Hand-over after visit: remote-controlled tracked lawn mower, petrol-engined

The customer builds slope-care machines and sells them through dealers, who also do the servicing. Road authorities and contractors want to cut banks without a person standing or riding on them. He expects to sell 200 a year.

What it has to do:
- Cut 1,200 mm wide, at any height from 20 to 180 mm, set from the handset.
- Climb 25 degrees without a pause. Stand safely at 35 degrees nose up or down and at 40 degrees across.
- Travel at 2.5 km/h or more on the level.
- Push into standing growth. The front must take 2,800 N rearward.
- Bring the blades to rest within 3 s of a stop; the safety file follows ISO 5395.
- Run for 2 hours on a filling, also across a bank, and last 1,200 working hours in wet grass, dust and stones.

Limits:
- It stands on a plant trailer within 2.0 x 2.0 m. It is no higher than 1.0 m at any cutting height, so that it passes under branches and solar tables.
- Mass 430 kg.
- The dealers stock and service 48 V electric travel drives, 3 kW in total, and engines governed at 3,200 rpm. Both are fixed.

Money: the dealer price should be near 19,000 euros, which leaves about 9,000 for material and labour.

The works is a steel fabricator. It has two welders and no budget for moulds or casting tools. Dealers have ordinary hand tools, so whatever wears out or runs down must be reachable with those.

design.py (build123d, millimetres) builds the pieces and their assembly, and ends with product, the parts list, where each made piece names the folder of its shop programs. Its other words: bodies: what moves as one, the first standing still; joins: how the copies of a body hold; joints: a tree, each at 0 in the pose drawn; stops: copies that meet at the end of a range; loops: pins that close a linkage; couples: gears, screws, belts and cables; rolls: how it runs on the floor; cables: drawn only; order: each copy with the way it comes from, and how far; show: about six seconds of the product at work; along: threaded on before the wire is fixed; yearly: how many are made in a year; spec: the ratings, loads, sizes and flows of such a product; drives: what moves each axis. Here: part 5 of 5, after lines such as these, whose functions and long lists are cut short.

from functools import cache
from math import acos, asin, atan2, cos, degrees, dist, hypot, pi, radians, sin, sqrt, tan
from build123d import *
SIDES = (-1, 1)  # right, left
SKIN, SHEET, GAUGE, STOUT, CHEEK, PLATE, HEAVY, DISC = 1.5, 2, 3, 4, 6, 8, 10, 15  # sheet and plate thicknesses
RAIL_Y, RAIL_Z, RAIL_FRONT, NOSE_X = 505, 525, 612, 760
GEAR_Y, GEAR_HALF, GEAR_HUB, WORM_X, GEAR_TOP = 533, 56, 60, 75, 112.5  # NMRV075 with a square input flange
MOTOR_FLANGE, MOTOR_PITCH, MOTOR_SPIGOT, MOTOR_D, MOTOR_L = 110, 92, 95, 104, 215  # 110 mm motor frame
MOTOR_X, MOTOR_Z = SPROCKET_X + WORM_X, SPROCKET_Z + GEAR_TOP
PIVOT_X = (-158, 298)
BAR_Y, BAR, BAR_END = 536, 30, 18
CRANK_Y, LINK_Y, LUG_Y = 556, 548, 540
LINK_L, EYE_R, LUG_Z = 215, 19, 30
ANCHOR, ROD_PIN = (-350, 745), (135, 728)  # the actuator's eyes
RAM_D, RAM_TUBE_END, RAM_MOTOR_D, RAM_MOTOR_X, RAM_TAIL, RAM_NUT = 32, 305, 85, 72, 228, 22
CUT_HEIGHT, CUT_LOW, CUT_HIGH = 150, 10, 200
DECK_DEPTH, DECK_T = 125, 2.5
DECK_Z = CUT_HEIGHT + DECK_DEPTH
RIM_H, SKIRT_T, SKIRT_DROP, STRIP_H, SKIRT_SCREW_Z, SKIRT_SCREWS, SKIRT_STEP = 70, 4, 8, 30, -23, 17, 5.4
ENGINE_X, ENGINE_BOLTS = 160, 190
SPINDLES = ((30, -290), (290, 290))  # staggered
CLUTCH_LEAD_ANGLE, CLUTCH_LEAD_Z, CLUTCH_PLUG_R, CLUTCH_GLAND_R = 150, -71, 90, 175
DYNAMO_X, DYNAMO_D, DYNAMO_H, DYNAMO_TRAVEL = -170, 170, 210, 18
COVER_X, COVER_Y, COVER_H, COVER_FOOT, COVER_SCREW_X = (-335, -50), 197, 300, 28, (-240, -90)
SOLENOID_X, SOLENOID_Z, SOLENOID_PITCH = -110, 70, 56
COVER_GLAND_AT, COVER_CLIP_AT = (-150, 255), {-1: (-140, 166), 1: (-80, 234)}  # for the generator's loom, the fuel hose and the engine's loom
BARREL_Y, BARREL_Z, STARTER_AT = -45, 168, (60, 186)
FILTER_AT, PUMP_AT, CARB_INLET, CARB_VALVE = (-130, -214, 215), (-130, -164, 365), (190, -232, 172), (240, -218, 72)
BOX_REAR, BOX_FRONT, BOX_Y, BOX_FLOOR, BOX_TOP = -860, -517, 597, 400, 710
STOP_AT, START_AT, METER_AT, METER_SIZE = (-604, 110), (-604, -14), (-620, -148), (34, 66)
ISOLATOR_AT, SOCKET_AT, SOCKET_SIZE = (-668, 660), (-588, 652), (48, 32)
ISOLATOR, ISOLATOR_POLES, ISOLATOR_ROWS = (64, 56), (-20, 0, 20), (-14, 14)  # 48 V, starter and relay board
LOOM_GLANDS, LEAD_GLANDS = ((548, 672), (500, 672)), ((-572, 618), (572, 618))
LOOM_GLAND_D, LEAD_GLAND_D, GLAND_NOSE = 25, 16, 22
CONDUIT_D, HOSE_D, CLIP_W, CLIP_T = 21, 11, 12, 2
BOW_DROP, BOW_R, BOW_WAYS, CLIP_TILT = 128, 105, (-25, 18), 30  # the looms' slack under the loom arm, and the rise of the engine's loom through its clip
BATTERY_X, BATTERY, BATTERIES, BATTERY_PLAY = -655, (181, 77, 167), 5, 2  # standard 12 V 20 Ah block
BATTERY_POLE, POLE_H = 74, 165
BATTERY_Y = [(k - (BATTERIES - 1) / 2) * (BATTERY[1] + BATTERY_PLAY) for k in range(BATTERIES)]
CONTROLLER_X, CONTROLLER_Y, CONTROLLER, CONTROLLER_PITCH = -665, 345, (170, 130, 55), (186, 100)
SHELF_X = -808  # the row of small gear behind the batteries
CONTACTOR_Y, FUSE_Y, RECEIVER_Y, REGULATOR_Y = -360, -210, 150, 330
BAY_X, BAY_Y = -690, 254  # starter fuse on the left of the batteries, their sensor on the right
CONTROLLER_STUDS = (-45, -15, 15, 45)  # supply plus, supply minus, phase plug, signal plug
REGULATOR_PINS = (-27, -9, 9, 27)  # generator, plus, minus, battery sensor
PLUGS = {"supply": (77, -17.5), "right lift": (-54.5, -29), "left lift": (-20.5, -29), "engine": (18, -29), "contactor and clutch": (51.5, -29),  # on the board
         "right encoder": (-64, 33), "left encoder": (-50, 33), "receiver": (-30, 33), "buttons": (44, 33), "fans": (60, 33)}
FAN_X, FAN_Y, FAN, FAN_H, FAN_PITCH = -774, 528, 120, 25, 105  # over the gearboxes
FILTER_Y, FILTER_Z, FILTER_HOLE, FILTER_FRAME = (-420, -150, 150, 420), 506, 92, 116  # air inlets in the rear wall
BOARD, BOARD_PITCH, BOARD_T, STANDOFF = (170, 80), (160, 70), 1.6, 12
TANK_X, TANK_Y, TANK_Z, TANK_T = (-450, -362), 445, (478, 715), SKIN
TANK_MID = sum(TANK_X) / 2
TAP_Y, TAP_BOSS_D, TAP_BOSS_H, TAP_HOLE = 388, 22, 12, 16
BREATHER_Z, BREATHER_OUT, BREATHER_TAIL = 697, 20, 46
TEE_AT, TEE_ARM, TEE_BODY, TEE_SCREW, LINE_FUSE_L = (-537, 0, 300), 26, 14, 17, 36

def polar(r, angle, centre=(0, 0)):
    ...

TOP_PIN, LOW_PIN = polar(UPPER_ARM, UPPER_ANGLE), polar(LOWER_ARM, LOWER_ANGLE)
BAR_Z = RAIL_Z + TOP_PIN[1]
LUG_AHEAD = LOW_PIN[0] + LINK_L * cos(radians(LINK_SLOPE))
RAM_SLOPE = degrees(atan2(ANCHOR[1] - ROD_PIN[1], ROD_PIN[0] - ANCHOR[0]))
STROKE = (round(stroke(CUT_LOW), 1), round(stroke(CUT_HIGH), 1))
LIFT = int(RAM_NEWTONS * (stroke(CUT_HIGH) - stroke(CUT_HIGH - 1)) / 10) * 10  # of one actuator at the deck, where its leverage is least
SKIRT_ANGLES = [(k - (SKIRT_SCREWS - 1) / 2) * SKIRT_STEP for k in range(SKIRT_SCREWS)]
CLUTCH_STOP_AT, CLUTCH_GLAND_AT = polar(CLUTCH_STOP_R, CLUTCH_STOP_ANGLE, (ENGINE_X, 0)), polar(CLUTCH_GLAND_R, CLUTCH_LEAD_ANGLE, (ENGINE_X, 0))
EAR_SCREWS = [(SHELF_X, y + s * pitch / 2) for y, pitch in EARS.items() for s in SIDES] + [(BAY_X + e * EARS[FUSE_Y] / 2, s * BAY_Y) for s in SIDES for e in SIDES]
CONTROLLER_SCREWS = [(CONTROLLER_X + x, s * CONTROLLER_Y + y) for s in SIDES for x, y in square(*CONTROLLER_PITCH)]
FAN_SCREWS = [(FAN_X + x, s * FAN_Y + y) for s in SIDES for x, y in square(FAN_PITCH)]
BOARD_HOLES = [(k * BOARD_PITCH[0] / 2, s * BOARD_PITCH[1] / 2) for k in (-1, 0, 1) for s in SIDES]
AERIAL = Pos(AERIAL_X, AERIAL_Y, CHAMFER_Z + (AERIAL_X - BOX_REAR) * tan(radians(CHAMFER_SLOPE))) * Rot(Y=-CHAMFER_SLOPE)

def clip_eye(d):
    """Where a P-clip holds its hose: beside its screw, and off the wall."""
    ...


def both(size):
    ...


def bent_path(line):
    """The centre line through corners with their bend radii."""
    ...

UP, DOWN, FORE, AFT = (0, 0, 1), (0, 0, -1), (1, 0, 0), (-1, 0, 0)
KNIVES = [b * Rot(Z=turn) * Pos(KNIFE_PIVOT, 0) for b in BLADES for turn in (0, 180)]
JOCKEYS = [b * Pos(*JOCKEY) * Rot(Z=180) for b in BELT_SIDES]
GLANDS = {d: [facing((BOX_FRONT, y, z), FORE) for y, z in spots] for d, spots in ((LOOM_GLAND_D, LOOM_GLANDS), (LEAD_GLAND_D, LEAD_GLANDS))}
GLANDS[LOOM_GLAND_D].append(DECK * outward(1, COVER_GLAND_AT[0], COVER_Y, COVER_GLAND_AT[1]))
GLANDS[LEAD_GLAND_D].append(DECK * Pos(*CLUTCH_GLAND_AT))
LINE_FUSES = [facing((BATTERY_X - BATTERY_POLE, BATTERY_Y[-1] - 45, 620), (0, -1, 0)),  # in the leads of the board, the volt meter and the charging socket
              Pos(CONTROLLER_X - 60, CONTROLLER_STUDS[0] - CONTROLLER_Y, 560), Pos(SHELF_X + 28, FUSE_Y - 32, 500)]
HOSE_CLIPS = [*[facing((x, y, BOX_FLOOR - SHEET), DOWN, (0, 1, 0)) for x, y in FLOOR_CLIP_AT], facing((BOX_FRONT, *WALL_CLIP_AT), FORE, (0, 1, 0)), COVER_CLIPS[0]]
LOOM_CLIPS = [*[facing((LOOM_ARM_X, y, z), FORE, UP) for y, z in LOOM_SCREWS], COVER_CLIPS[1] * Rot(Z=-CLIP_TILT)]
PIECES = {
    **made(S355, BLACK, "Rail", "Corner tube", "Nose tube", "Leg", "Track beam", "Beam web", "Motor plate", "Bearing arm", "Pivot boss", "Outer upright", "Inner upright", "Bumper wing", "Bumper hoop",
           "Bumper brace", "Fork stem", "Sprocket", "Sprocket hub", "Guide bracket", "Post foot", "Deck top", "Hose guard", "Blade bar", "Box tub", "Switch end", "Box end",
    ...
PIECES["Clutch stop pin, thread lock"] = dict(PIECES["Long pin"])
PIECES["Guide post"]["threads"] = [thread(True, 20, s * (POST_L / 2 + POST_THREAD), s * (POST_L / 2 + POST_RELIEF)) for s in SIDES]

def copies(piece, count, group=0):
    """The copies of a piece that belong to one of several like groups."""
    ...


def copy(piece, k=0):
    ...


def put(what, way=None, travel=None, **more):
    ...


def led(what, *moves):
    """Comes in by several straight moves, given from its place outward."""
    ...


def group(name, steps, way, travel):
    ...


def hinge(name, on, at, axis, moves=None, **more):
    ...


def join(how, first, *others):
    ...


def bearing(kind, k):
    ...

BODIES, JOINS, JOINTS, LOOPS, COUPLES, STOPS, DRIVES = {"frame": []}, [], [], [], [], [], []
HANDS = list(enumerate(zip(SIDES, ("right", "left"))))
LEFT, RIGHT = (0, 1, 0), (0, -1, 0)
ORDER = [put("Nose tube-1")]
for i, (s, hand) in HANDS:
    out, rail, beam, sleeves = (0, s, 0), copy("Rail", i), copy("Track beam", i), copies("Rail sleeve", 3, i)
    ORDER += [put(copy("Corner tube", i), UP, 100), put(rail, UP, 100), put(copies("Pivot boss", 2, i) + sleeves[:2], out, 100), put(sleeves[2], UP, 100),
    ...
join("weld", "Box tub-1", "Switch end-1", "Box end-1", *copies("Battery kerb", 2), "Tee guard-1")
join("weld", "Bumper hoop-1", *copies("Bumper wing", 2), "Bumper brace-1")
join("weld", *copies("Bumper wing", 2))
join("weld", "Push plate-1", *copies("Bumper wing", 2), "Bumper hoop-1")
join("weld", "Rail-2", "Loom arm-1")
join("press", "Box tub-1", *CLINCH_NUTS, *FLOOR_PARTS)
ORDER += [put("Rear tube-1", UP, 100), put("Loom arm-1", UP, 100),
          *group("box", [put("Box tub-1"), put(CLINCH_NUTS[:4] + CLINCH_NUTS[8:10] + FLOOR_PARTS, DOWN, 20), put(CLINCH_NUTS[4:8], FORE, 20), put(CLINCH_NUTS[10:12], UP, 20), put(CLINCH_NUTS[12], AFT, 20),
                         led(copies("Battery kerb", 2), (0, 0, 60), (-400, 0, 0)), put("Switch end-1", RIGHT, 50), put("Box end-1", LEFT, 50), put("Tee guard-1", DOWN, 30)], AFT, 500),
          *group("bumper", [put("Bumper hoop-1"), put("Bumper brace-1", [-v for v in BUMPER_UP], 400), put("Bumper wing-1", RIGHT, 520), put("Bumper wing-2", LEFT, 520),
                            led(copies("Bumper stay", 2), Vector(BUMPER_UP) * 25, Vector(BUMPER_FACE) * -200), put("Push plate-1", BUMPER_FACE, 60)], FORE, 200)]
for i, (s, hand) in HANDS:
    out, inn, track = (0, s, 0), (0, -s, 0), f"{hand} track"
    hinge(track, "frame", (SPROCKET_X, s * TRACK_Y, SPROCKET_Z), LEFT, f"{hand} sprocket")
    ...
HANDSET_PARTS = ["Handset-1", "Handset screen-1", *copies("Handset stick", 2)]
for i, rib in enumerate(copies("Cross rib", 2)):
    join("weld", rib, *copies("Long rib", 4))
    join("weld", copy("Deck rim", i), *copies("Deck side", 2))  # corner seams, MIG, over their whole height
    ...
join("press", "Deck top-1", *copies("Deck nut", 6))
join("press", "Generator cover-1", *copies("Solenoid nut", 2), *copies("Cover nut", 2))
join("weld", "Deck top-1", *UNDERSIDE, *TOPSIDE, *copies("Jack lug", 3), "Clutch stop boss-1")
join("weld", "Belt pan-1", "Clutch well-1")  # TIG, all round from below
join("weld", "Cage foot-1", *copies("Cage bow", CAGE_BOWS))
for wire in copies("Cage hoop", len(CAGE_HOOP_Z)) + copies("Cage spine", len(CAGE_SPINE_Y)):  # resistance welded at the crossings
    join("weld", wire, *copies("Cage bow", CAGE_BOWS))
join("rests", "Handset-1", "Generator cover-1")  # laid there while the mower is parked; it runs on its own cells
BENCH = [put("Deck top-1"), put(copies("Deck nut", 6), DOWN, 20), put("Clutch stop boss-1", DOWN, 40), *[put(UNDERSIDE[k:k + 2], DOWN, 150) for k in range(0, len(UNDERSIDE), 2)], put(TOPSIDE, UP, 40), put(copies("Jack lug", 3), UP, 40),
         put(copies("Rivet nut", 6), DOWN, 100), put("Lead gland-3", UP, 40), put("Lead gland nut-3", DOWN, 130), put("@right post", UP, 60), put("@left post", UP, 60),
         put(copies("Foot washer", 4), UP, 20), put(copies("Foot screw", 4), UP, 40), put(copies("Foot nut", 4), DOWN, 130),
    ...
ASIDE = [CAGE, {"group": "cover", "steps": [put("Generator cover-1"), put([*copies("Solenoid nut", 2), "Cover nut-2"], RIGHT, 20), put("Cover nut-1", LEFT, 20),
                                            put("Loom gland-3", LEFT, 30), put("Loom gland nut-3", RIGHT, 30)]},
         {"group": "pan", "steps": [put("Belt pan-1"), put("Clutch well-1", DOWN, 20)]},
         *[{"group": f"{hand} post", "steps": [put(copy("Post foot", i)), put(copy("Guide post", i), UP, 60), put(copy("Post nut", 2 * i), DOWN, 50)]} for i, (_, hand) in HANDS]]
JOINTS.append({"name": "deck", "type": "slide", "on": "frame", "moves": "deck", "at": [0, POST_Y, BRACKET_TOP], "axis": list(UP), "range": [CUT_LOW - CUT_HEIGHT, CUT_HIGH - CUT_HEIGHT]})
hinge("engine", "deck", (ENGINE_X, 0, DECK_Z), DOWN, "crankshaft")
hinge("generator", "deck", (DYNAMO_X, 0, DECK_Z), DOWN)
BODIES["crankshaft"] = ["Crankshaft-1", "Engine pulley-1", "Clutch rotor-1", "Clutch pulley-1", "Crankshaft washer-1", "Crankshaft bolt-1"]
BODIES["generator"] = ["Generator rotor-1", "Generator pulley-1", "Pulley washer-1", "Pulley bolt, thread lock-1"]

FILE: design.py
COUPLES.append({"follows": "generator", "drive": "engine", "between": ["Generator pulley-1", "Engine pulley-1"], "belt": "Generator belt-1"})
DRIVES.append({"joint": "engine", "by": ["Engine-1", "Crankshaft-1"], "rated": 36, "peak": 42, "speed": 19200})
for i, (s, hand) in HANDS:  # 3,200 rpm x 106 / 140 gives 79 m/s at the knives' tips; each belt carries 4.5 kW of the 6.5 that it is good for
    pulley = copy("Spindle pulley", i)
    hinge(f"{hand} blade", "deck", (*SPINDLES[i], DECK_Z), DOWN)
    hinge(f"{hand} jockey", "deck", tuple(JOCKEYS[i].position), DOWN)
    BODIES[f"{hand} blade"] = [pulley, copy("Blade bar", i), *copies("Bar screw, thread lock", 4, i), *[c for p in ("Spindle bearing 2RS outer ring", "Knife bolt", "Knife nut") for c in copies(p, 2, i)]]
    BODIES[f"{hand} jockey"] = [copy("Jockey pulley", i)]
    COUPLES += [{"follows": f"{hand} blade", "drive": "engine", "between": [pulley, "Clutch pulley-1"], "belt": copy("Blade belt", i)},
                {"follows": f"{hand} jockey", "drive": "engine", "between": [copy("Jockey pulley", i), "Clutch pulley-1"], "belt": copy("Blade belt", i)}]
    for k in (2 * i, 2 * i + 1):  # the knives fly out, and fold back from a stone
        BODIES[f"knife {k + 1}"] = [copy("Knife", k)]
        hinge(f"knife {k + 1}", f"{hand} blade", tuple((KNIVES[k] * Pos(Z=-DECK_DEPTH)).position), UP)
    join("press", pulley, *copies("Spindle bearing 2RS outer ring", 2, i))
    ASIDE += [{"group": f"{hand} spindle", "steps": [put(pulley), put(bearing("Spindle", 2 * i), UP, 40), put(copy("Spindle spacer", i), DOWN, 80), put(bearing("Spindle", 2 * i + 1), DOWN, 50)]},
              {"group": f"{hand} blade", "steps": [put(copy("Blade bar", i)), put(copies("Knife", 2, i), DOWN, 20), put(copies("Knife bolt", 2, i), DOWN, 50), put(copies("Knife nut", 2, i), UP, 30)]}]
    BENCH += [put(f"@{hand} spindle", DOWN, 130), put(copy("Spindle washer", i), DOWN, 60), put(copy("Spindle end bolt, thread lock", i), DOWN, 70),
              put(copy("Jockey spacer", i), DOWN, 130), put([copy("Jockey sleeve", i), copy("Jockey pulley", i)], DOWN, 130), put(copy("Jockey bolt, thread lock", i), DOWN, 130), put(copy("Blade belt", i), in_place="wound")]
BENCH += [put("Clutch stop pin, thread lock-1", DOWN, 130), put("@pan", DOWN, 130), put(copies("Pan screw, thread lock", 6), DOWN, 100), put("@right blade", DOWN, 60), put("@left blade", DOWN, 60), put(copies("Bar screw, thread lock", 8), DOWN, 50)]
for i, s in enumerate(SIDES):
    BENCH += [put(copy("Skirt", i), (s, 0, 0), 60), put(copy("Skirt strip", i), (s, 0, 0), 60), put(copies("Skirt nut", SKIRT_SCREWS, i), DOWN, 130)]
    BENCH += [put(screw, (*polar(s, a), 0), 25) for screw, a in zip(copies("Skirt screw", SKIRT_SCREWS, i), SKIRT_ANGLES)]
BENCH += [put("@cover", UP, 400), put(copies("Cover screw, thread lock", 4), UP, 320), put(["Starter solenoid-1", "Loom clip-3"], LEFT, 40),
          put([*copies("Solenoid screw, thread lock", 2), "Clip screw, thread lock-3"], LEFT, 60), put("Hose clip-4", RIGHT, 30), put("Clip screw, thread lock-7", RIGHT, 30),
          led("@cage", (0, 100, 0), (0, 0, 500)), put(copies("Cage screw, thread lock", 2), UP, 230)]


def listed(steps):
    groups = {step["group"]: step["steps"] for step in ASIDE}
    return [c for step in steps for name in step["put"] for c in (listed(groups[name[1:]]) if name[0] == "@" else [name])]


TURNING = {c for parts in BODIES.values() for c in parts}
BODIES["deck"] = [c for c in listed(BENCH) if c not in TURNING] + [*copies("Post cap", 2), "Post nut-2", "Post nut-4", *HANDSET_PARTS]

# The fuel tee and the clips of hoses and looms go on while the frame is still empty.
CLIP_SCREWS = copies("Clip screw, thread lock", 8)
ORDER += [put(["Fuel tee-1", "Hose clip-3", *copies("Loom clip", 2)], FORE, 30), put([*CLIP_SCREWS[:2], CLIP_SCREWS[5], CLIP_SCREWS[7]], FORE, 30),
          put(copies("Hose clip", 2), DOWN, 30), put(CLIP_SCREWS[3:5], DOWN, 30)]

# The deck comes up into its guides, and is hung on the cranks; the lower guides and the posts' feet are tightened last, where the posts run free.
for i, (s, hand) in HANDS:
    ORDER += [put(copy("Guide bracket", i), (0, -s, 0), 60), put(copies("Bracket screw", 2, i), (0, s, 0), 100), put(copies("Bracket nut", 2, i), (0, -s, 0), 160)]
    for name, liner, way in zip(("Upper guide", "Lower guide"), copies("Guide liner", 2, i), (UP, DOWN)):
        join("press", copy(name, i), liner)
        ORDER += [*group(f"{hand} {name.lower()}", [put(copy(name, i)), put(liner, way, 30)], way, 40), put(copies(f"{name} screw, thread lock", 4, i), way, 50)]
ORDER += [*ASIDE, *group("deck", BENCH, DOWN, 900), put(copies("Post cap", 2), UP, 60), put(["Post nut-2", "Post nut-4"], UP, 50)]
for i, (s, hand) in HANDS:
    out, inn, long_pins, long_nuts = (0, s, 0), (0, -s, 0), copies("Long pin", 4, i), copies("Long pin nut", 4, i)
    for j, (x, end) in enumerate(zip(PIVOT_X, ("rear", "front"))):
        k, crank, link = 2 * i + j, f"{hand} {end} crank", f"{hand} {end} link"
        (top_pin, low_pin), (top_nut, low_nut) = copies("Short pin", 2, k), copies("Short pin nut", 2, k)
        BODIES[crank], BODIES[link] = [copy("Bell crank", k), copy("Crank hub", k), copy("Crank bush", k), top_pin, top_nut], [copy("Drop link", k)]
        BODIES["deck"] += [low_pin, low_nut]
        hinge(crank, "frame", (x, s * CRANK_Y, RAIL_Z), LEFT)
        hinge(link, crank, (x + LOW_PIN[0], s * LINK_Y, RAIL_Z + LOW_PIN[1]), LEFT)
        LOOPS.append({"between": [link, "deck"], "at": [x + LUG_AHEAD, s * LINK_Y, DECK_Z + LUG_Z], "axis": list(LEFT)})
        join("weld", copy("Bell crank", k), copy("Crank hub", k))
        join("press", copy("Crank hub", k), copy("Crank bush", k))
        ORDER += [led(copy("Drop link", k), (0, 24 * s, 0), (-70 * j, 0, 0), (0, 0, 500)), put(low_pin, out, 40), put(low_nut, inn, 30),
                  *group(crank, [put(copy("Bell crank", k)), put(copy("Crank hub", k), inn, 30), put(copy("Crank bush", k), out, 30)], out, 32),
                  put(top_pin, out, 36), led(top_nut, (0, -100 * s, 0), (0, 0, 450)), put(copy("Pivot washer", k), out, 20), put(copy("Pivot screw", k), out, 130), put(copy("Pivot nut", k), inn, 30)]
    bar, case, rod, lift = f"{hand} bar", f"{hand} actuator", f"{hand} rod", f"{hand} lift"
    ram = [copy(p, i) for p in ("Actuator case", "Actuator tube", "Actuator wiper", "Actuator rod")]
    BODIES[bar], BODIES[case], BODIES[rod] = [copy("Coupling bar", i), *copies("Bar horn", 2, i), *long_pins[:3], *long_nuts[:3]], ram[:3], ram[3:]
    hinge(bar, f"{hand} rear crank", (PIVOT_X[0] + TOP_PIN[0], s * BAR_Y, BAR_Z), LEFT)
    hinge(case, "frame", (ANCHOR[0], s * BAR_Y, ANCHOR[1]), LEFT)
    JOINTS.append({"name": lift, "type": "slide", "on": case, "moves": rod, "at": [ROD_PIN[0], s * BAR_Y, ROD_PIN[1]], "axis": [cos(radians(RAM_SLOPE)), 0, -sin(radians(RAM_SLOPE))], "range": list(STROKE),
                   "holds_by": [ram[0], ram[3]]})
    LOOPS += [{"between": [bar, f"{hand} front crank"], "at": [PIVOT_X[1] + TOP_PIN[0], s * BAR_Y, BAR_Z], "axis": list(LEFT)},
              {"between": [rod, bar], "at": [ROD_PIN[0], s * BAR_Y, ROD_PIN[1]], "axis": list(LEFT)}]
    STOPS += [{"joint": lift, "at": at, "between": [ram[3], end]} for at, end in zip(STROKE, ram)]
    # The rod gives 4,000 N and no more, and 7 mm/s under the deck's weight; it moves 0.424 mm for each of the deck's at the top of its travel, and so lifts 1,690 N there.
    DRIVES.append({"joint": "deck", "by": [ram[0], ram[3]], "rated": LIFT, "peak": LIFT, "speed": 15, "brake": True})
    join("weld", copy("Coupling bar", i), *copies("Bar horn", 2, i))
    ORDER += [*group(bar, [put(copy("Coupling bar", i)), put(copies("Bar horn", 2, i), UP, 60)], UP, 300), put(ram, UP, 200), put(long_pins, out, 70), put(long_nuts, inn, 25)]

# Tank, electrics and tracks
join("weld", "Tank front-1", "Tank back-1", "Filler neck-1", *copies("Tap boss", 2))
join("weld", "Tank back-1", *copies("Tank lug", 2), *copies("Tap boss", 2, 1))
join("glue", "Battery strap-1", "Battery cushion-1")
for k, pad in enumerate(copies("Battery pad", BATTERIES + 1)):
    join("glue", copy("Battery", min(k, BATTERIES - 1)), pad)
for kerb, pad in zip(copies("Battery kerb", 2), copies("Kerb pad", 2)):
    join("glue", kerb, pad)
join("glue", "Box lid-1", "Lid gasket-1")
join("snap", "Box lid-1", "Volt meter-1", *copies("Air filter", len(FILTER_Y)))
join("snap", "Switch end-1", "Charging socket-1")
join("linked", "Corner tube-2", "Tow loop-1")
AERIAL_WAY = Plane(AERIAL).z_dir
ORDER += [*group("tank", [put("Tank front-1"), put("Tank back-1", AFT, 120), put("Filler neck-1", UP, 30), put(copies("Tap boss", 2), DOWN, 30), put(copies("Tap boss", 2, 1), AFT, 30),
                          put("Tank lug-1", RIGHT, 30), put("Tank lug-2", LEFT, 30), put(copies("Fuel tap", 2), DOWN, 30), put(copies("Breather valve", 2), AFT, 30)], UP, 450),
          put(copies("Tank washer", 2), UP, 260), put(copies("Tank screw", 2), UP, 260), put(copies("Tank nut", 2), DOWN, 40), put(["Fuel cap-1", "Cap key-1"], UP, 40),
          put(copies("Loom gland", 2) + copies("Lead gland", 2), FORE, 30), led(copies("Loom gland nut", 2) + copies("Lead gland nut", 2), (-55, 0, 0), (0, 0, 130)),
          put("Isolator knob-1", RIGHT, 40), put("Isolator switch-1", LEFT, 60), put("Charging socket-1", RIGHT, 50), put("Rating plate-1", RIGHT, 20), put(copies("Plate rivet", 4), RIGHT, 20),
          put([*copies("Motor controller", 2), *copies("Box fan", 2), "Contactor-1", "Main fuse-1", "Starter fuse-1", "Battery sensor-1", "Receiver-1", "Charge regulator-1", "Relay board-1"], UP, 330),
          put(copies("Gear screw, nylon patch", len(EAR_SCREWS + CONTROLLER_SCREWS)) + copies("Fan screw, thread lock", len(FAN_SCREWS)) + copies("Board screw, thread lock", len(BOARD_HOLES)), UP, 330),
          put(copies("Kerb pad", 2), UP, 330),
          *[step for k, cell in enumerate(copies("Battery", BATTERIES))
            for step in group(f"battery {k + 1}", [put(cell), put(copy("Battery pad", k), RIGHT, 10), *[put(copy("Battery pad", BATTERIES), LEFT, 10)] * (k == BATTERIES - 1)], UP, 330)],
          *group("strap", [put("Battery strap-1"), put("Battery cushion-1", DOWN, 200)], UP, 330), put(copies("Strap screw, thread lock", 2), UP, 330), put(["Supply fuse-1", "Meter fuse-1", "Charging fuse-1"], UP, 200),
          *group("lid", [put("Box lid-1"), put(["Emergency stop button-1", "Power button-1", "Volt meter-1"], UP, 50), put(["Stop contacts-1", "Power contacts-1", "Lid gasket-1"], DOWN, 40),
                         put(copies("Air filter", len(FILTER_Y)), AFT, 30), put("Aerial-1", AERIAL_WAY, 30), put("Aerial nut-1", -AERIAL_WAY, 30)], UP, 340),
          put(copies("Lid screw, thread lock", 4), UP, 30), put(copies("Lid screw, thread lock", 4, 1), AFT, 30),
          put(copies("Track", 2), in_place="wound"),  # endless: levered on from the side with the idlers drawn back
          put("Tow loop-1", in_place="tied"), put(HANDSET_PARTS, UP, 300)]

# ---------------------------------------------------------------- cables and hoses
CABLES = []
RED, DARK = "#b3202a plastic", "black rubber"


def run(body, d, *corners, radius=None):
    """Points and headings along corners that are bent to that radius, or to a little over three diameters."""
    path = bent_path([(corner, radius or 3.3 * d) for corner in corners])
    stations = [(edge @ 0, edge % 0) for edge in path.order_edges()] + [(path @ 1, path % 1)]
    return [[body, [round(v, 2) for v in at], [round(v, 4) for v in way]] for at, way in stations]


def cable(d, finish, *legs):
    """Each leg is a body and the corners that are fast to it; between two legs the cable hangs free."""
    CABLES.append({"d": d, "finish": finish, "through": [point for body, *corners in legs for point in run(body, d, *corners)]})


def above(point, z):
    return (*point[:2], z)


def moved(point, x=0, y=0, z=0):
    return point[0] + x, point[1] + y, point[2] + z


def link(d, finish, a, b, z, *via):
    """A lead in the box that rises from one terminal to the height z and comes down on another."""
    cable(d, finish, ("frame", a, above(a, z), *[above(p, z) for p in via], above(b, z), b))


def pole(k, s):
    """The rear (-1) or front (1) pole of a battery; the batteries are turned in turn, the first with its plus to the rear."""
    return BATTERY_X + s * BATTERY_POLE, BATTERY_Y[k], BOX_FLOOR + POLE_H


def stud(s, k):
    return CONTROLLER_X - 60, s * CONTROLLER_Y + CONTROLLER_STUDS[k], BOX_FLOOR + CONTROLLER[2] + 12


def shelf(x, y, z):
    return SHELF_X + x, y, BOX_FLOOR + z


def plug(name, side=0):
    x, y = PLUGS[name]
    return shelf(-y, x + side, STANDOFF - SHEET + BOARD_T)


def on_engine(point):
    return moved(point, ENGINE_X, 0, DECK_Z)


def through_gland(y, z):
    return (BOX_FRONT - 65, y, z), (BOX_FRONT + 68, y, z)


def in_clip(place, d, along):
    """A point on the axis of a P-clip."""
    return tuple((place * Pos(along, *clip_eye(d))).position)

def loom(k, conduit, *wires):
    """A corrugated conduit, with its corners from the box to its clip on the loom arm and those on the deck, and its bow between them;
    then the wires that it carries, each with its corners in the box and on the deck."""
    eye, corner = [in_clip(LOOM_CLIPS[k], CONDUIT_D, along) for along in (0, -BOW_DROP)]
    bow = run("frame", CONDUIT_D, eye, corner, moved(corner, *polar(BOW_R + 5, BOW_WAYS[k])), radius=BOW_R)
    stations = run("frame", CONDUIT_D, *conduit[0], eye) + bow[1:] + run("deck", CONDUIT_D, *conduit[1])
    CABLES.append({"d": CONDUIT_D, "finish": DARK, "through": stations})
    for d, finish, head, tail in wires:  # on the conduit's axis
        CABLES.append({"d": d, "finish": finish, "through": run("frame", d, *head, conduit[0][0])[:-1] + stations + run("deck", d, conduit[1][-1], *tail)[1:]})


FUSE_STUDS = [shelf(0, FUSE_Y + s * 32, 42) for s in SIDES]
SENSOR_STUDS, STARTER_FUSE_STUDS = [[(BAY_X + e * 32, s * BAY_Y, BOX_FLOOR + 42) for e in SIDES] for s in SIDES]
CONTACTOR_STUDS = [shelf(0, CONTACTOR_Y + s * 16, 74) for s in SIDES]
DRIVE_POLE, STARTER_POLE, BOARD_POLE = [[(ISOLATOR_AT[0] + x, SHEET + ISOLATOR[1] + 10 - BOX_Y, ISOLATOR_AT[1] + z) for z in ISOLATOR_ROWS] for x in ISOLATOR_POLES]
SOCKET_PINS = [(SOCKET_AT[0], 28 - BOX_Y, SOCKET_AT[1] + s * 6) for s in SIDES]
REGULATOR_STUDS = [shelf(x, REGULATOR_Y + 50, 56) for x in REGULATOR_PINS]
RECEIVER_PINS = [shelf(x, RECEIVER_Y - 19, 22) for x in (-9, -3, 3, 9)]
SOLENOID_STUDS = [(SOLENOID_X + s * 12, COVER_Y + 26, DECK_Z + SOLENOID_Z + 54) for s in SIDES]
SUPPLY_FUSE, METER_FUSE, CHARGING_FUSE = [[tuple((fuse * Pos(Z=z)).position) for z in both(LINE_FUSE_L)] for fuse in LINE_FUSES]
SOLENOID_COIL = (SOLENOID_X, COVER_Y + 11, DECK_Z + SOLENOID_Z + 46)
POLE_TOP = pole(0, 1)[2] + 32

# 48 V
for k, s in enumerate((1, -1, 1)):
    link(8, DARK, pole(k, s), pole(k + 1, s), POLE_TOP)
link(8, RED, pole(0, -1), FUSE_STUDS[1], POLE_TOP)
for a, b in zip((FUSE_STUDS[0], CONTACTOR_STUDS[0]), DRIVE_POLE):
    cable(8, RED, ("frame", a, above(a, 565), moved(b, y=50), b))
link(8, RED, CONTACTOR_STUDS[1], stud(-1, 0), 512)
link(8, RED, CONTACTOR_STUDS[1], stud(1, 0), 525, (-760, -290), (-760, 240))
link(8, DARK, pole(3, -1), SENSOR_STUDS[0], POLE_TOP, (-756, 40), (-756, -210))
link(8, DARK, SENSOR_STUDS[1], stud(-1, 1), 505)
link(8, DARK, stud(1, 1), stud(-1, 1), 545, (-762, 260), (-762, -290))
link(7, RED, REGULATOR_STUDS[1], CONTACTOR_STUDS[0], 515, (-838, 300), (-838, -320))
link(7, DARK, REGULATOR_STUDS[2], stud(1, 1), 495)
link(4, DARK, REGULATOR_STUDS[3], (BAY_X, -BAY_Y, BOX_FLOOR + 36), 535, (-770, 300), (-770, -215))
cable(4, RED, ("frame", FUSE_STUDS[0], moved(FUSE_STUDS[0], z=14), moved(CHARGING_FUSE[0], z=-14), CHARGING_FUSE[0]))
for finish, start, pin in zip((RED, DARK), (CHARGING_FUSE[1], SENSOR_STUDS[1]), SOCKET_PINS):
    cable(4, finish, ("frame", start, above(start, 612), moved(pin, y=130), pin))
for s in SIDES:
    link(12, DARK, stud(s, 2), (MOTOR_X - MOTOR_D / 2 - 14, s * GEAR_Y, MOTOR_Z + 160), 600)  # phases, brake and encoder
    link(4, DARK, RECEIVER_PINS[2 + (s < 0)], stud(s, 3), 490, (-755, 110 if s < 0 else 240), *[(-755, -240)] * (s < 0))
cable(3, RED, ("frame", stud(-1, 0), METER_FUSE[0]))
for finish, start, side, z in ((RED, METER_FUSE[1], -8, 630), (DARK, stud(-1, 1), 8, 636)):
    link(3, finish, start, (METER_AT[0], METER_AT[1] + side, BOX_TOP - 28), z)

# 12 V and signals
link(8, RED, pole(4, -1), STARTER_FUSE_STUDS[0], POLE_TOP)
cable(8, RED, ("frame", STARTER_FUSE_STUDS[1], above(STARTER_FUSE_STUDS[1], STARTER_POLE[0][2]), moved(STARTER_POLE[0], y=100), STARTER_POLE[0]))
cable(5, RED, ("frame", pole(4, -1), above(pole(4, -1), SUPPLY_FUSE[0][2]), SUPPLY_FUSE[0]))
cable(5, RED, ("frame", SUPPLY_FUSE[1], moved(SUPPLY_FUSE[1], y=-400), moved(BOARD_POLE[0], y=60), BOARD_POLE[0]))
cable(5, RED, ("frame", BOARD_POLE[1], moved(BOARD_POLE[1], y=120), (-740, -250, 655), above(plug("supply"), 620), plug("supply")))
link(5, DARK, pole(4, 1), moved(plug("supply"), x=-7), 604)
link(4, DARK, plug("contactor and clutch", -6.5), shelf(18, CONTACTOR_Y, 66), 560)
link(4, DARK, plug("receiver"), RECEIVER_PINS[0], 460)
AERIAL_FOOT = [tuple((AERIAL * Pos(Z=z)).position) for z in (-40, -12)]
cable(2.5, DARK, ("frame", RECEIVER_PINS[1], above(RECEIVER_PINS[1], 560), *AERIAL_FOOT))
for k, (x, y) in enumerate((STOP_AT, START_AT)):
    start = plug("buttons", 2.5 - 5 * k)
    cable(4, DARK, ("frame", start, above(start, 570), (-740, y, 630), (x, y + 10, 630), (x, y + 10, BOX_TOP - SKIN - 54)))
for s in SIDES:
    link(3, DARK, plug("fans", s), (FAN_X - FAN / 2 + 1.5, s * FAN_Y, BOX_FLOOR + FAN_H), 530, (FAN_X - FAN / 2 + 1.5, s * 120))

# Lift actuators: motor and encoder leads lie side by side in one gland.
for (y, z), (_, (s, hand)) in zip(LEAD_GLANDS, HANDS):
    for d, name, side in ((4.5, "lift", -1.6), (3, "encoder", 2.3)):
        start, inside, outside = plug(f"{hand} {name}"), *through_gland(y, z + side)
        end = (ANCHOR[0] + RAM_MOTOR_X + 2 * side, s * (BAR_Y - 70), ANCHOR[1] - RAM_MOTOR_D / 2 - 2.5)
        cable(d, DARK, ("frame", start, above(start, 575), (-770, s * 400, z + side), inside, outside, (-425, s * 480, z + side), (-390, s * 475, z + side)),
              (f"{hand} actuator", moved(end, -20, 0, -55), moved(end, z=-35), end))

# Both looms arch past the left actuator to their clips on the loom arm. From there each hangs in a bow to the generator's cover: the engine's 395 long, the generator's 440.
# Over the deck's whole travel a bow's ends are never more than 330 apart, and it bends on 80 or more, 3.8 diameters.
INNER_TOP, OUTER_TOP = [in_clip(c, CONDUIT_D, along) for c, along in zip(LOOM_CLIPS, (165, 160))]
HIGH_GLAND, LOW_GLAND, COVER_GLAND = [[tuple((g * Pos(Z=z)).position) for z in (-65, GLAND_NOSE - 15, GLAND_NOSE, 77)] for g in GLANDS[LOOM_GLAND_D]]
GENERATOR_BOX = (COVER_GLAND_AT[0], DYNAMO_D / 2 + 13, DECK_Z + 180)
loom(1, ([LOW_GLAND[1], LOW_GLAND[3], (OUTER_TOP[0], 486, 700), OUTER_TOP], [COVER_GLAND[2], COVER_GLAND[1]]),
     (15, DARK, [REGULATOR_STUDS[0], above(REGULATOR_STUDS[0], 555), (-700, 450, LOW_GLAND[0][2]), LOW_GLAND[0]], [above(GENERATOR_BOX, COVER_GLAND[0][2]), GENERATOR_BOX]))
EARTH_STUD, ENGINE_PLUG = on_engine((-90, ENGINE_BOLTS / 2 + 22, 15)), on_engine((-20, 132, 200))
CLUTCH_START, CLUTCH_PLUG = plug("contactor and clutch", 5), on_engine((*polar(CLUTCH_PLUG_R, CLUTCH_LEAD_ANGLE), CLUTCH_LEAD_Z))
MOUTH, *FAN_OUT = [in_clip(LOOM_CLIPS[2], CONDUIT_D, along) for along in (14, 50, 54, 70)]
loom(0, ([HIGH_GLAND[1], HIGH_GLAND[3], (-416, 500, 770), (-342, 380, 755), INNER_TOP], [in_clip(LOOM_CLIPS[2], CONDUIT_D, -CLIP_W / 2), MOUTH]),
     (8, RED, [STARTER_POLE[1], (STARTER_POLE[1][0], *HIGH_GLAND[0][1:])], [FAN_OUT[0], moved(FAN_OUT[0], 0, 65, -45), moved(SOLENOID_STUDS[0], 0, 60, 34), moved(SOLENOID_STUDS[0], z=34), SOLENOID_STUDS[0]]),
     (8, DARK, [pole(4, 1), above(pole(4, 1), 630), (-640, 400, 660), moved(HIGH_GLAND[0], -30)], [FAN_OUT[2], (0, 245, 420), moved(EARTH_STUD, -40, 90), moved(EARTH_STUD, y=45), EARTH_STUD]),
     *[(d, DARK, [start, above(start, z), (-690, 400, z + 30), moved(HIGH_GLAND[0], -50)], [FAN_OUT[1], (20, 240, 490), moved(end, y=80), end])  # ignition and starter solenoid; fuel valve
       for d, start, z, end in ((5, plug("engine"), 612, ENGINE_PLUG), (3, plug("contactor and clutch", -3.5), 606, moved(ENGINE_PLUG, z=10)))],
     (4.5, DARK, [CLUTCH_START, above(CLUTCH_START, 598), (-690, 400, 628), moved(HIGH_GLAND[0], -50)],  # blade clutch
      [FAN_OUT[1], (0, 170, 500), (*CLUTCH_GLAND_AT, 420), (*CLUTCH_GLAND_AT, CLUTCH_PLUG[2]), CLUTCH_PLUG]))
STARTER_STUD, FUEL_VALVE = on_engine((STARTER_AT[0], STARTER_AT[1] + 52, 120)), on_engine(CARB_VALVE)
cable(8, RED, ("deck", SOLENOID_STUDS[1], moved(SOLENOID_STUDS[1], z=32), moved(STARTER_STUD, -70, 40), moved(STARTER_STUD, y=40), STARTER_STUD))
cable(3, DARK, ("deck", on_engine((40, -132, 50)), on_engine((40, -160, 50)), moved(FUEL_VALVE, z=-22), FUEL_VALVE))
for finish, drop, end, z in ((RED, 12, SOLENOID_STUDS[0], 418), (DARK, 24, SOLENOID_COIL, 410)):  # the engine's charging lead, and the solenoid's coil
    start = moved(ENGINE_PLUG, z=-drop)
    cable(4, finish, ("deck", start, moved(start, y=108), above(moved(end, 40, 18), z), above(end, z), end))

# Both taps feed a tee 180 under the tank, which stays under fuel and so keeps the dry tap's air from the pump: across 30 degrees
# down to the last 0.5 litre, across 45 to the last 3. Of the two breathers, the higher one is open.
for s, clip in zip(SIDES, HOSE_CLIPS):
    tail, breather = (TANK_MID, s * TAP_Y, TANK_Z[0] - TAP_BOSS_H - 56), (TANK_X[0] - TAP_BOSS_H - BREATHER_OUT, s * TAP_Y, BREATHER_Z - BREATHER_TAIL)
    cable(HOSE_D, DARK, ("frame", tail, moved(tail, z=-44), in_clip(clip, HOSE_D, s * 60), in_clip(clip, HOSE_D, -s * 70), moved(TEE_AT, y=s * 70), moved(TEE_AT, y=s * TEE_ARM)))
    cable(9, DARK, ("frame", breather, moved(breather, z=-25), moved(breather, -23, 0, -75), moved(breather, -23, 0, -200)))
# From its clip on the box the hose bows out, 430 long, to its clip on the generator's cover, which is never more than 385 away; then come filter, pump and carburettor.
FILTER, PUMP, CARB = on_engine(FILTER_AT), on_engine(PUMP_AT), on_engine(CARB_INLET)
cable(HOSE_D, DARK, ("frame", moved(TEE_AT, z=TEE_ARM), moved(TEE_AT, z=52), moved(TEE_AT, 30, -55, 76), in_clip(HOSE_CLIPS[2], HOSE_D, 80), in_clip(HOSE_CLIPS[2], HOSE_D, -CLIP_W / 2)),
      ("deck", *[in_clip(HOSE_CLIPS[3], HOSE_D, along) for along in (-CLIP_W / 2, 40)], moved(FILTER, -80, -40, -65), moved(FILTER, 100, -40, -65), moved(FILTER, 100), moved(FILTER, 58)))
cable(HOSE_D, DARK, ("deck", moved(FILTER, -58), moved(FILTER, -98), moved(FILTER, -98, 0, 95), moved(PUMP, -92), moved(PUMP, -44)))
cable(HOSE_D, DARK, ("deck", moved(PUMP, z=-44), moved(PUMP, z=-85), (175, -178, 470), moved(CARB, -100), CARB))

product = {
    "name": "Remote-controlled tracked lawn mower robot",
    "yearly": 200,
    "pieces": PIECES,
    "bodies": BODIES,
    "joins": JOINS,
    "joints": JOINTS,
    "loops": LOOPS,
    "couples": COUPLES,
    "stops": STOPS,
    "drives": DRIVES,
    "rolls": {"along": list(FORE), "wheels": [["right road wheel 1", "Wheel dish-1"], ["left road wheel 1", "Wheel dish-9"]], "driven_by": "right road wheel 1"},
    # The isolator has a pole for each of the three feeds: tracks, starter and relay board. With it open nothing runs or starts.
    # 48 V: batteries 1 to 4, 20 Ah, 125 A fuse, isolator, contactor. The generator gives 56 V, 54 A through the regulator, behind the isolator;
    #   the regulator reads the battery sensor, and lowers its voltage to keep the charge under 6 A. The socket charges them through a 10 A fuse with the engine off.
    #   Each track motor (36 A, 60 A peak), its brake and its Hall encoder hang on one 80 A controller, which has its own fan and takes its pulses from the receiver;
    #   it is set to draw 27 A at most, so that a steep bank slows the mower and doesn't drain the batteries.
    # 12 V: battery 5, 20 Ah, refilled with 10 A by the engine's charging lead; starter 120 A through a 150 A fuse, the isolator and the solenoid;
    #   relay board through a 25 A fuse and the isolator, with 20 A on it.
    #   The board's relays reverse each lift actuator (5 A), pull the solenoid (3 A), the contactor (0.3 A), the fuel valve (0.5 A) and the blade clutch (4 A), and earth the ignition;
    #   it reads both actuators' encoders. The two box fans (0.25 A each) run while the relays have their supply.
    #   The clutch follows the handset's blade switch, on the receiver's sixth channel, through the engine's loom. It stays off while the starter turns,
    #   and after a start or any stop until that switch has been off. Without current it brakes the blades, while the engine and the generator may run on.
    # 5 V: the board's regulator, 0.2 A, for its controller, the receiver and the encoders.
    # The power button and the stop button are in series with all relay coils: either drops the contactor, the brakes, the blade clutch, the ignition and the fuel valve,
    #   as do the handset's stop and the loss of its signal. The fuel valve shuts without current, so the engine stops even if the ignition's lead is broken.
    "cables": CABLES,
    "spec": {
        "grams": 430000,
        "volts": 48,
        "watts": 3000,
        "rpm": 3200,
        "loads": [{"on": "Push plate-1", "newtons": 2800, "way": list(AFT)}],  # the tracks' pull at rated torque
    },
    "order": ORDER,
    "show": [
        {"move": {"deck": CUT_LOW - CUT_HEIGHT + 30, "engine": 720}, "seconds": 1.5},
        {"move": {"right track": 400, "left track": 400, "engine": 2160}, "seconds": 2, "steady": True},
        {"move": {"deck": CUT_HIGH - CUT_HEIGHT, "engine": 2880}, "seconds": 1.5},
        {"move": {"right track": 0, "left track": 0, "engine": 3600}, "seconds": 1.5},
    ],
}
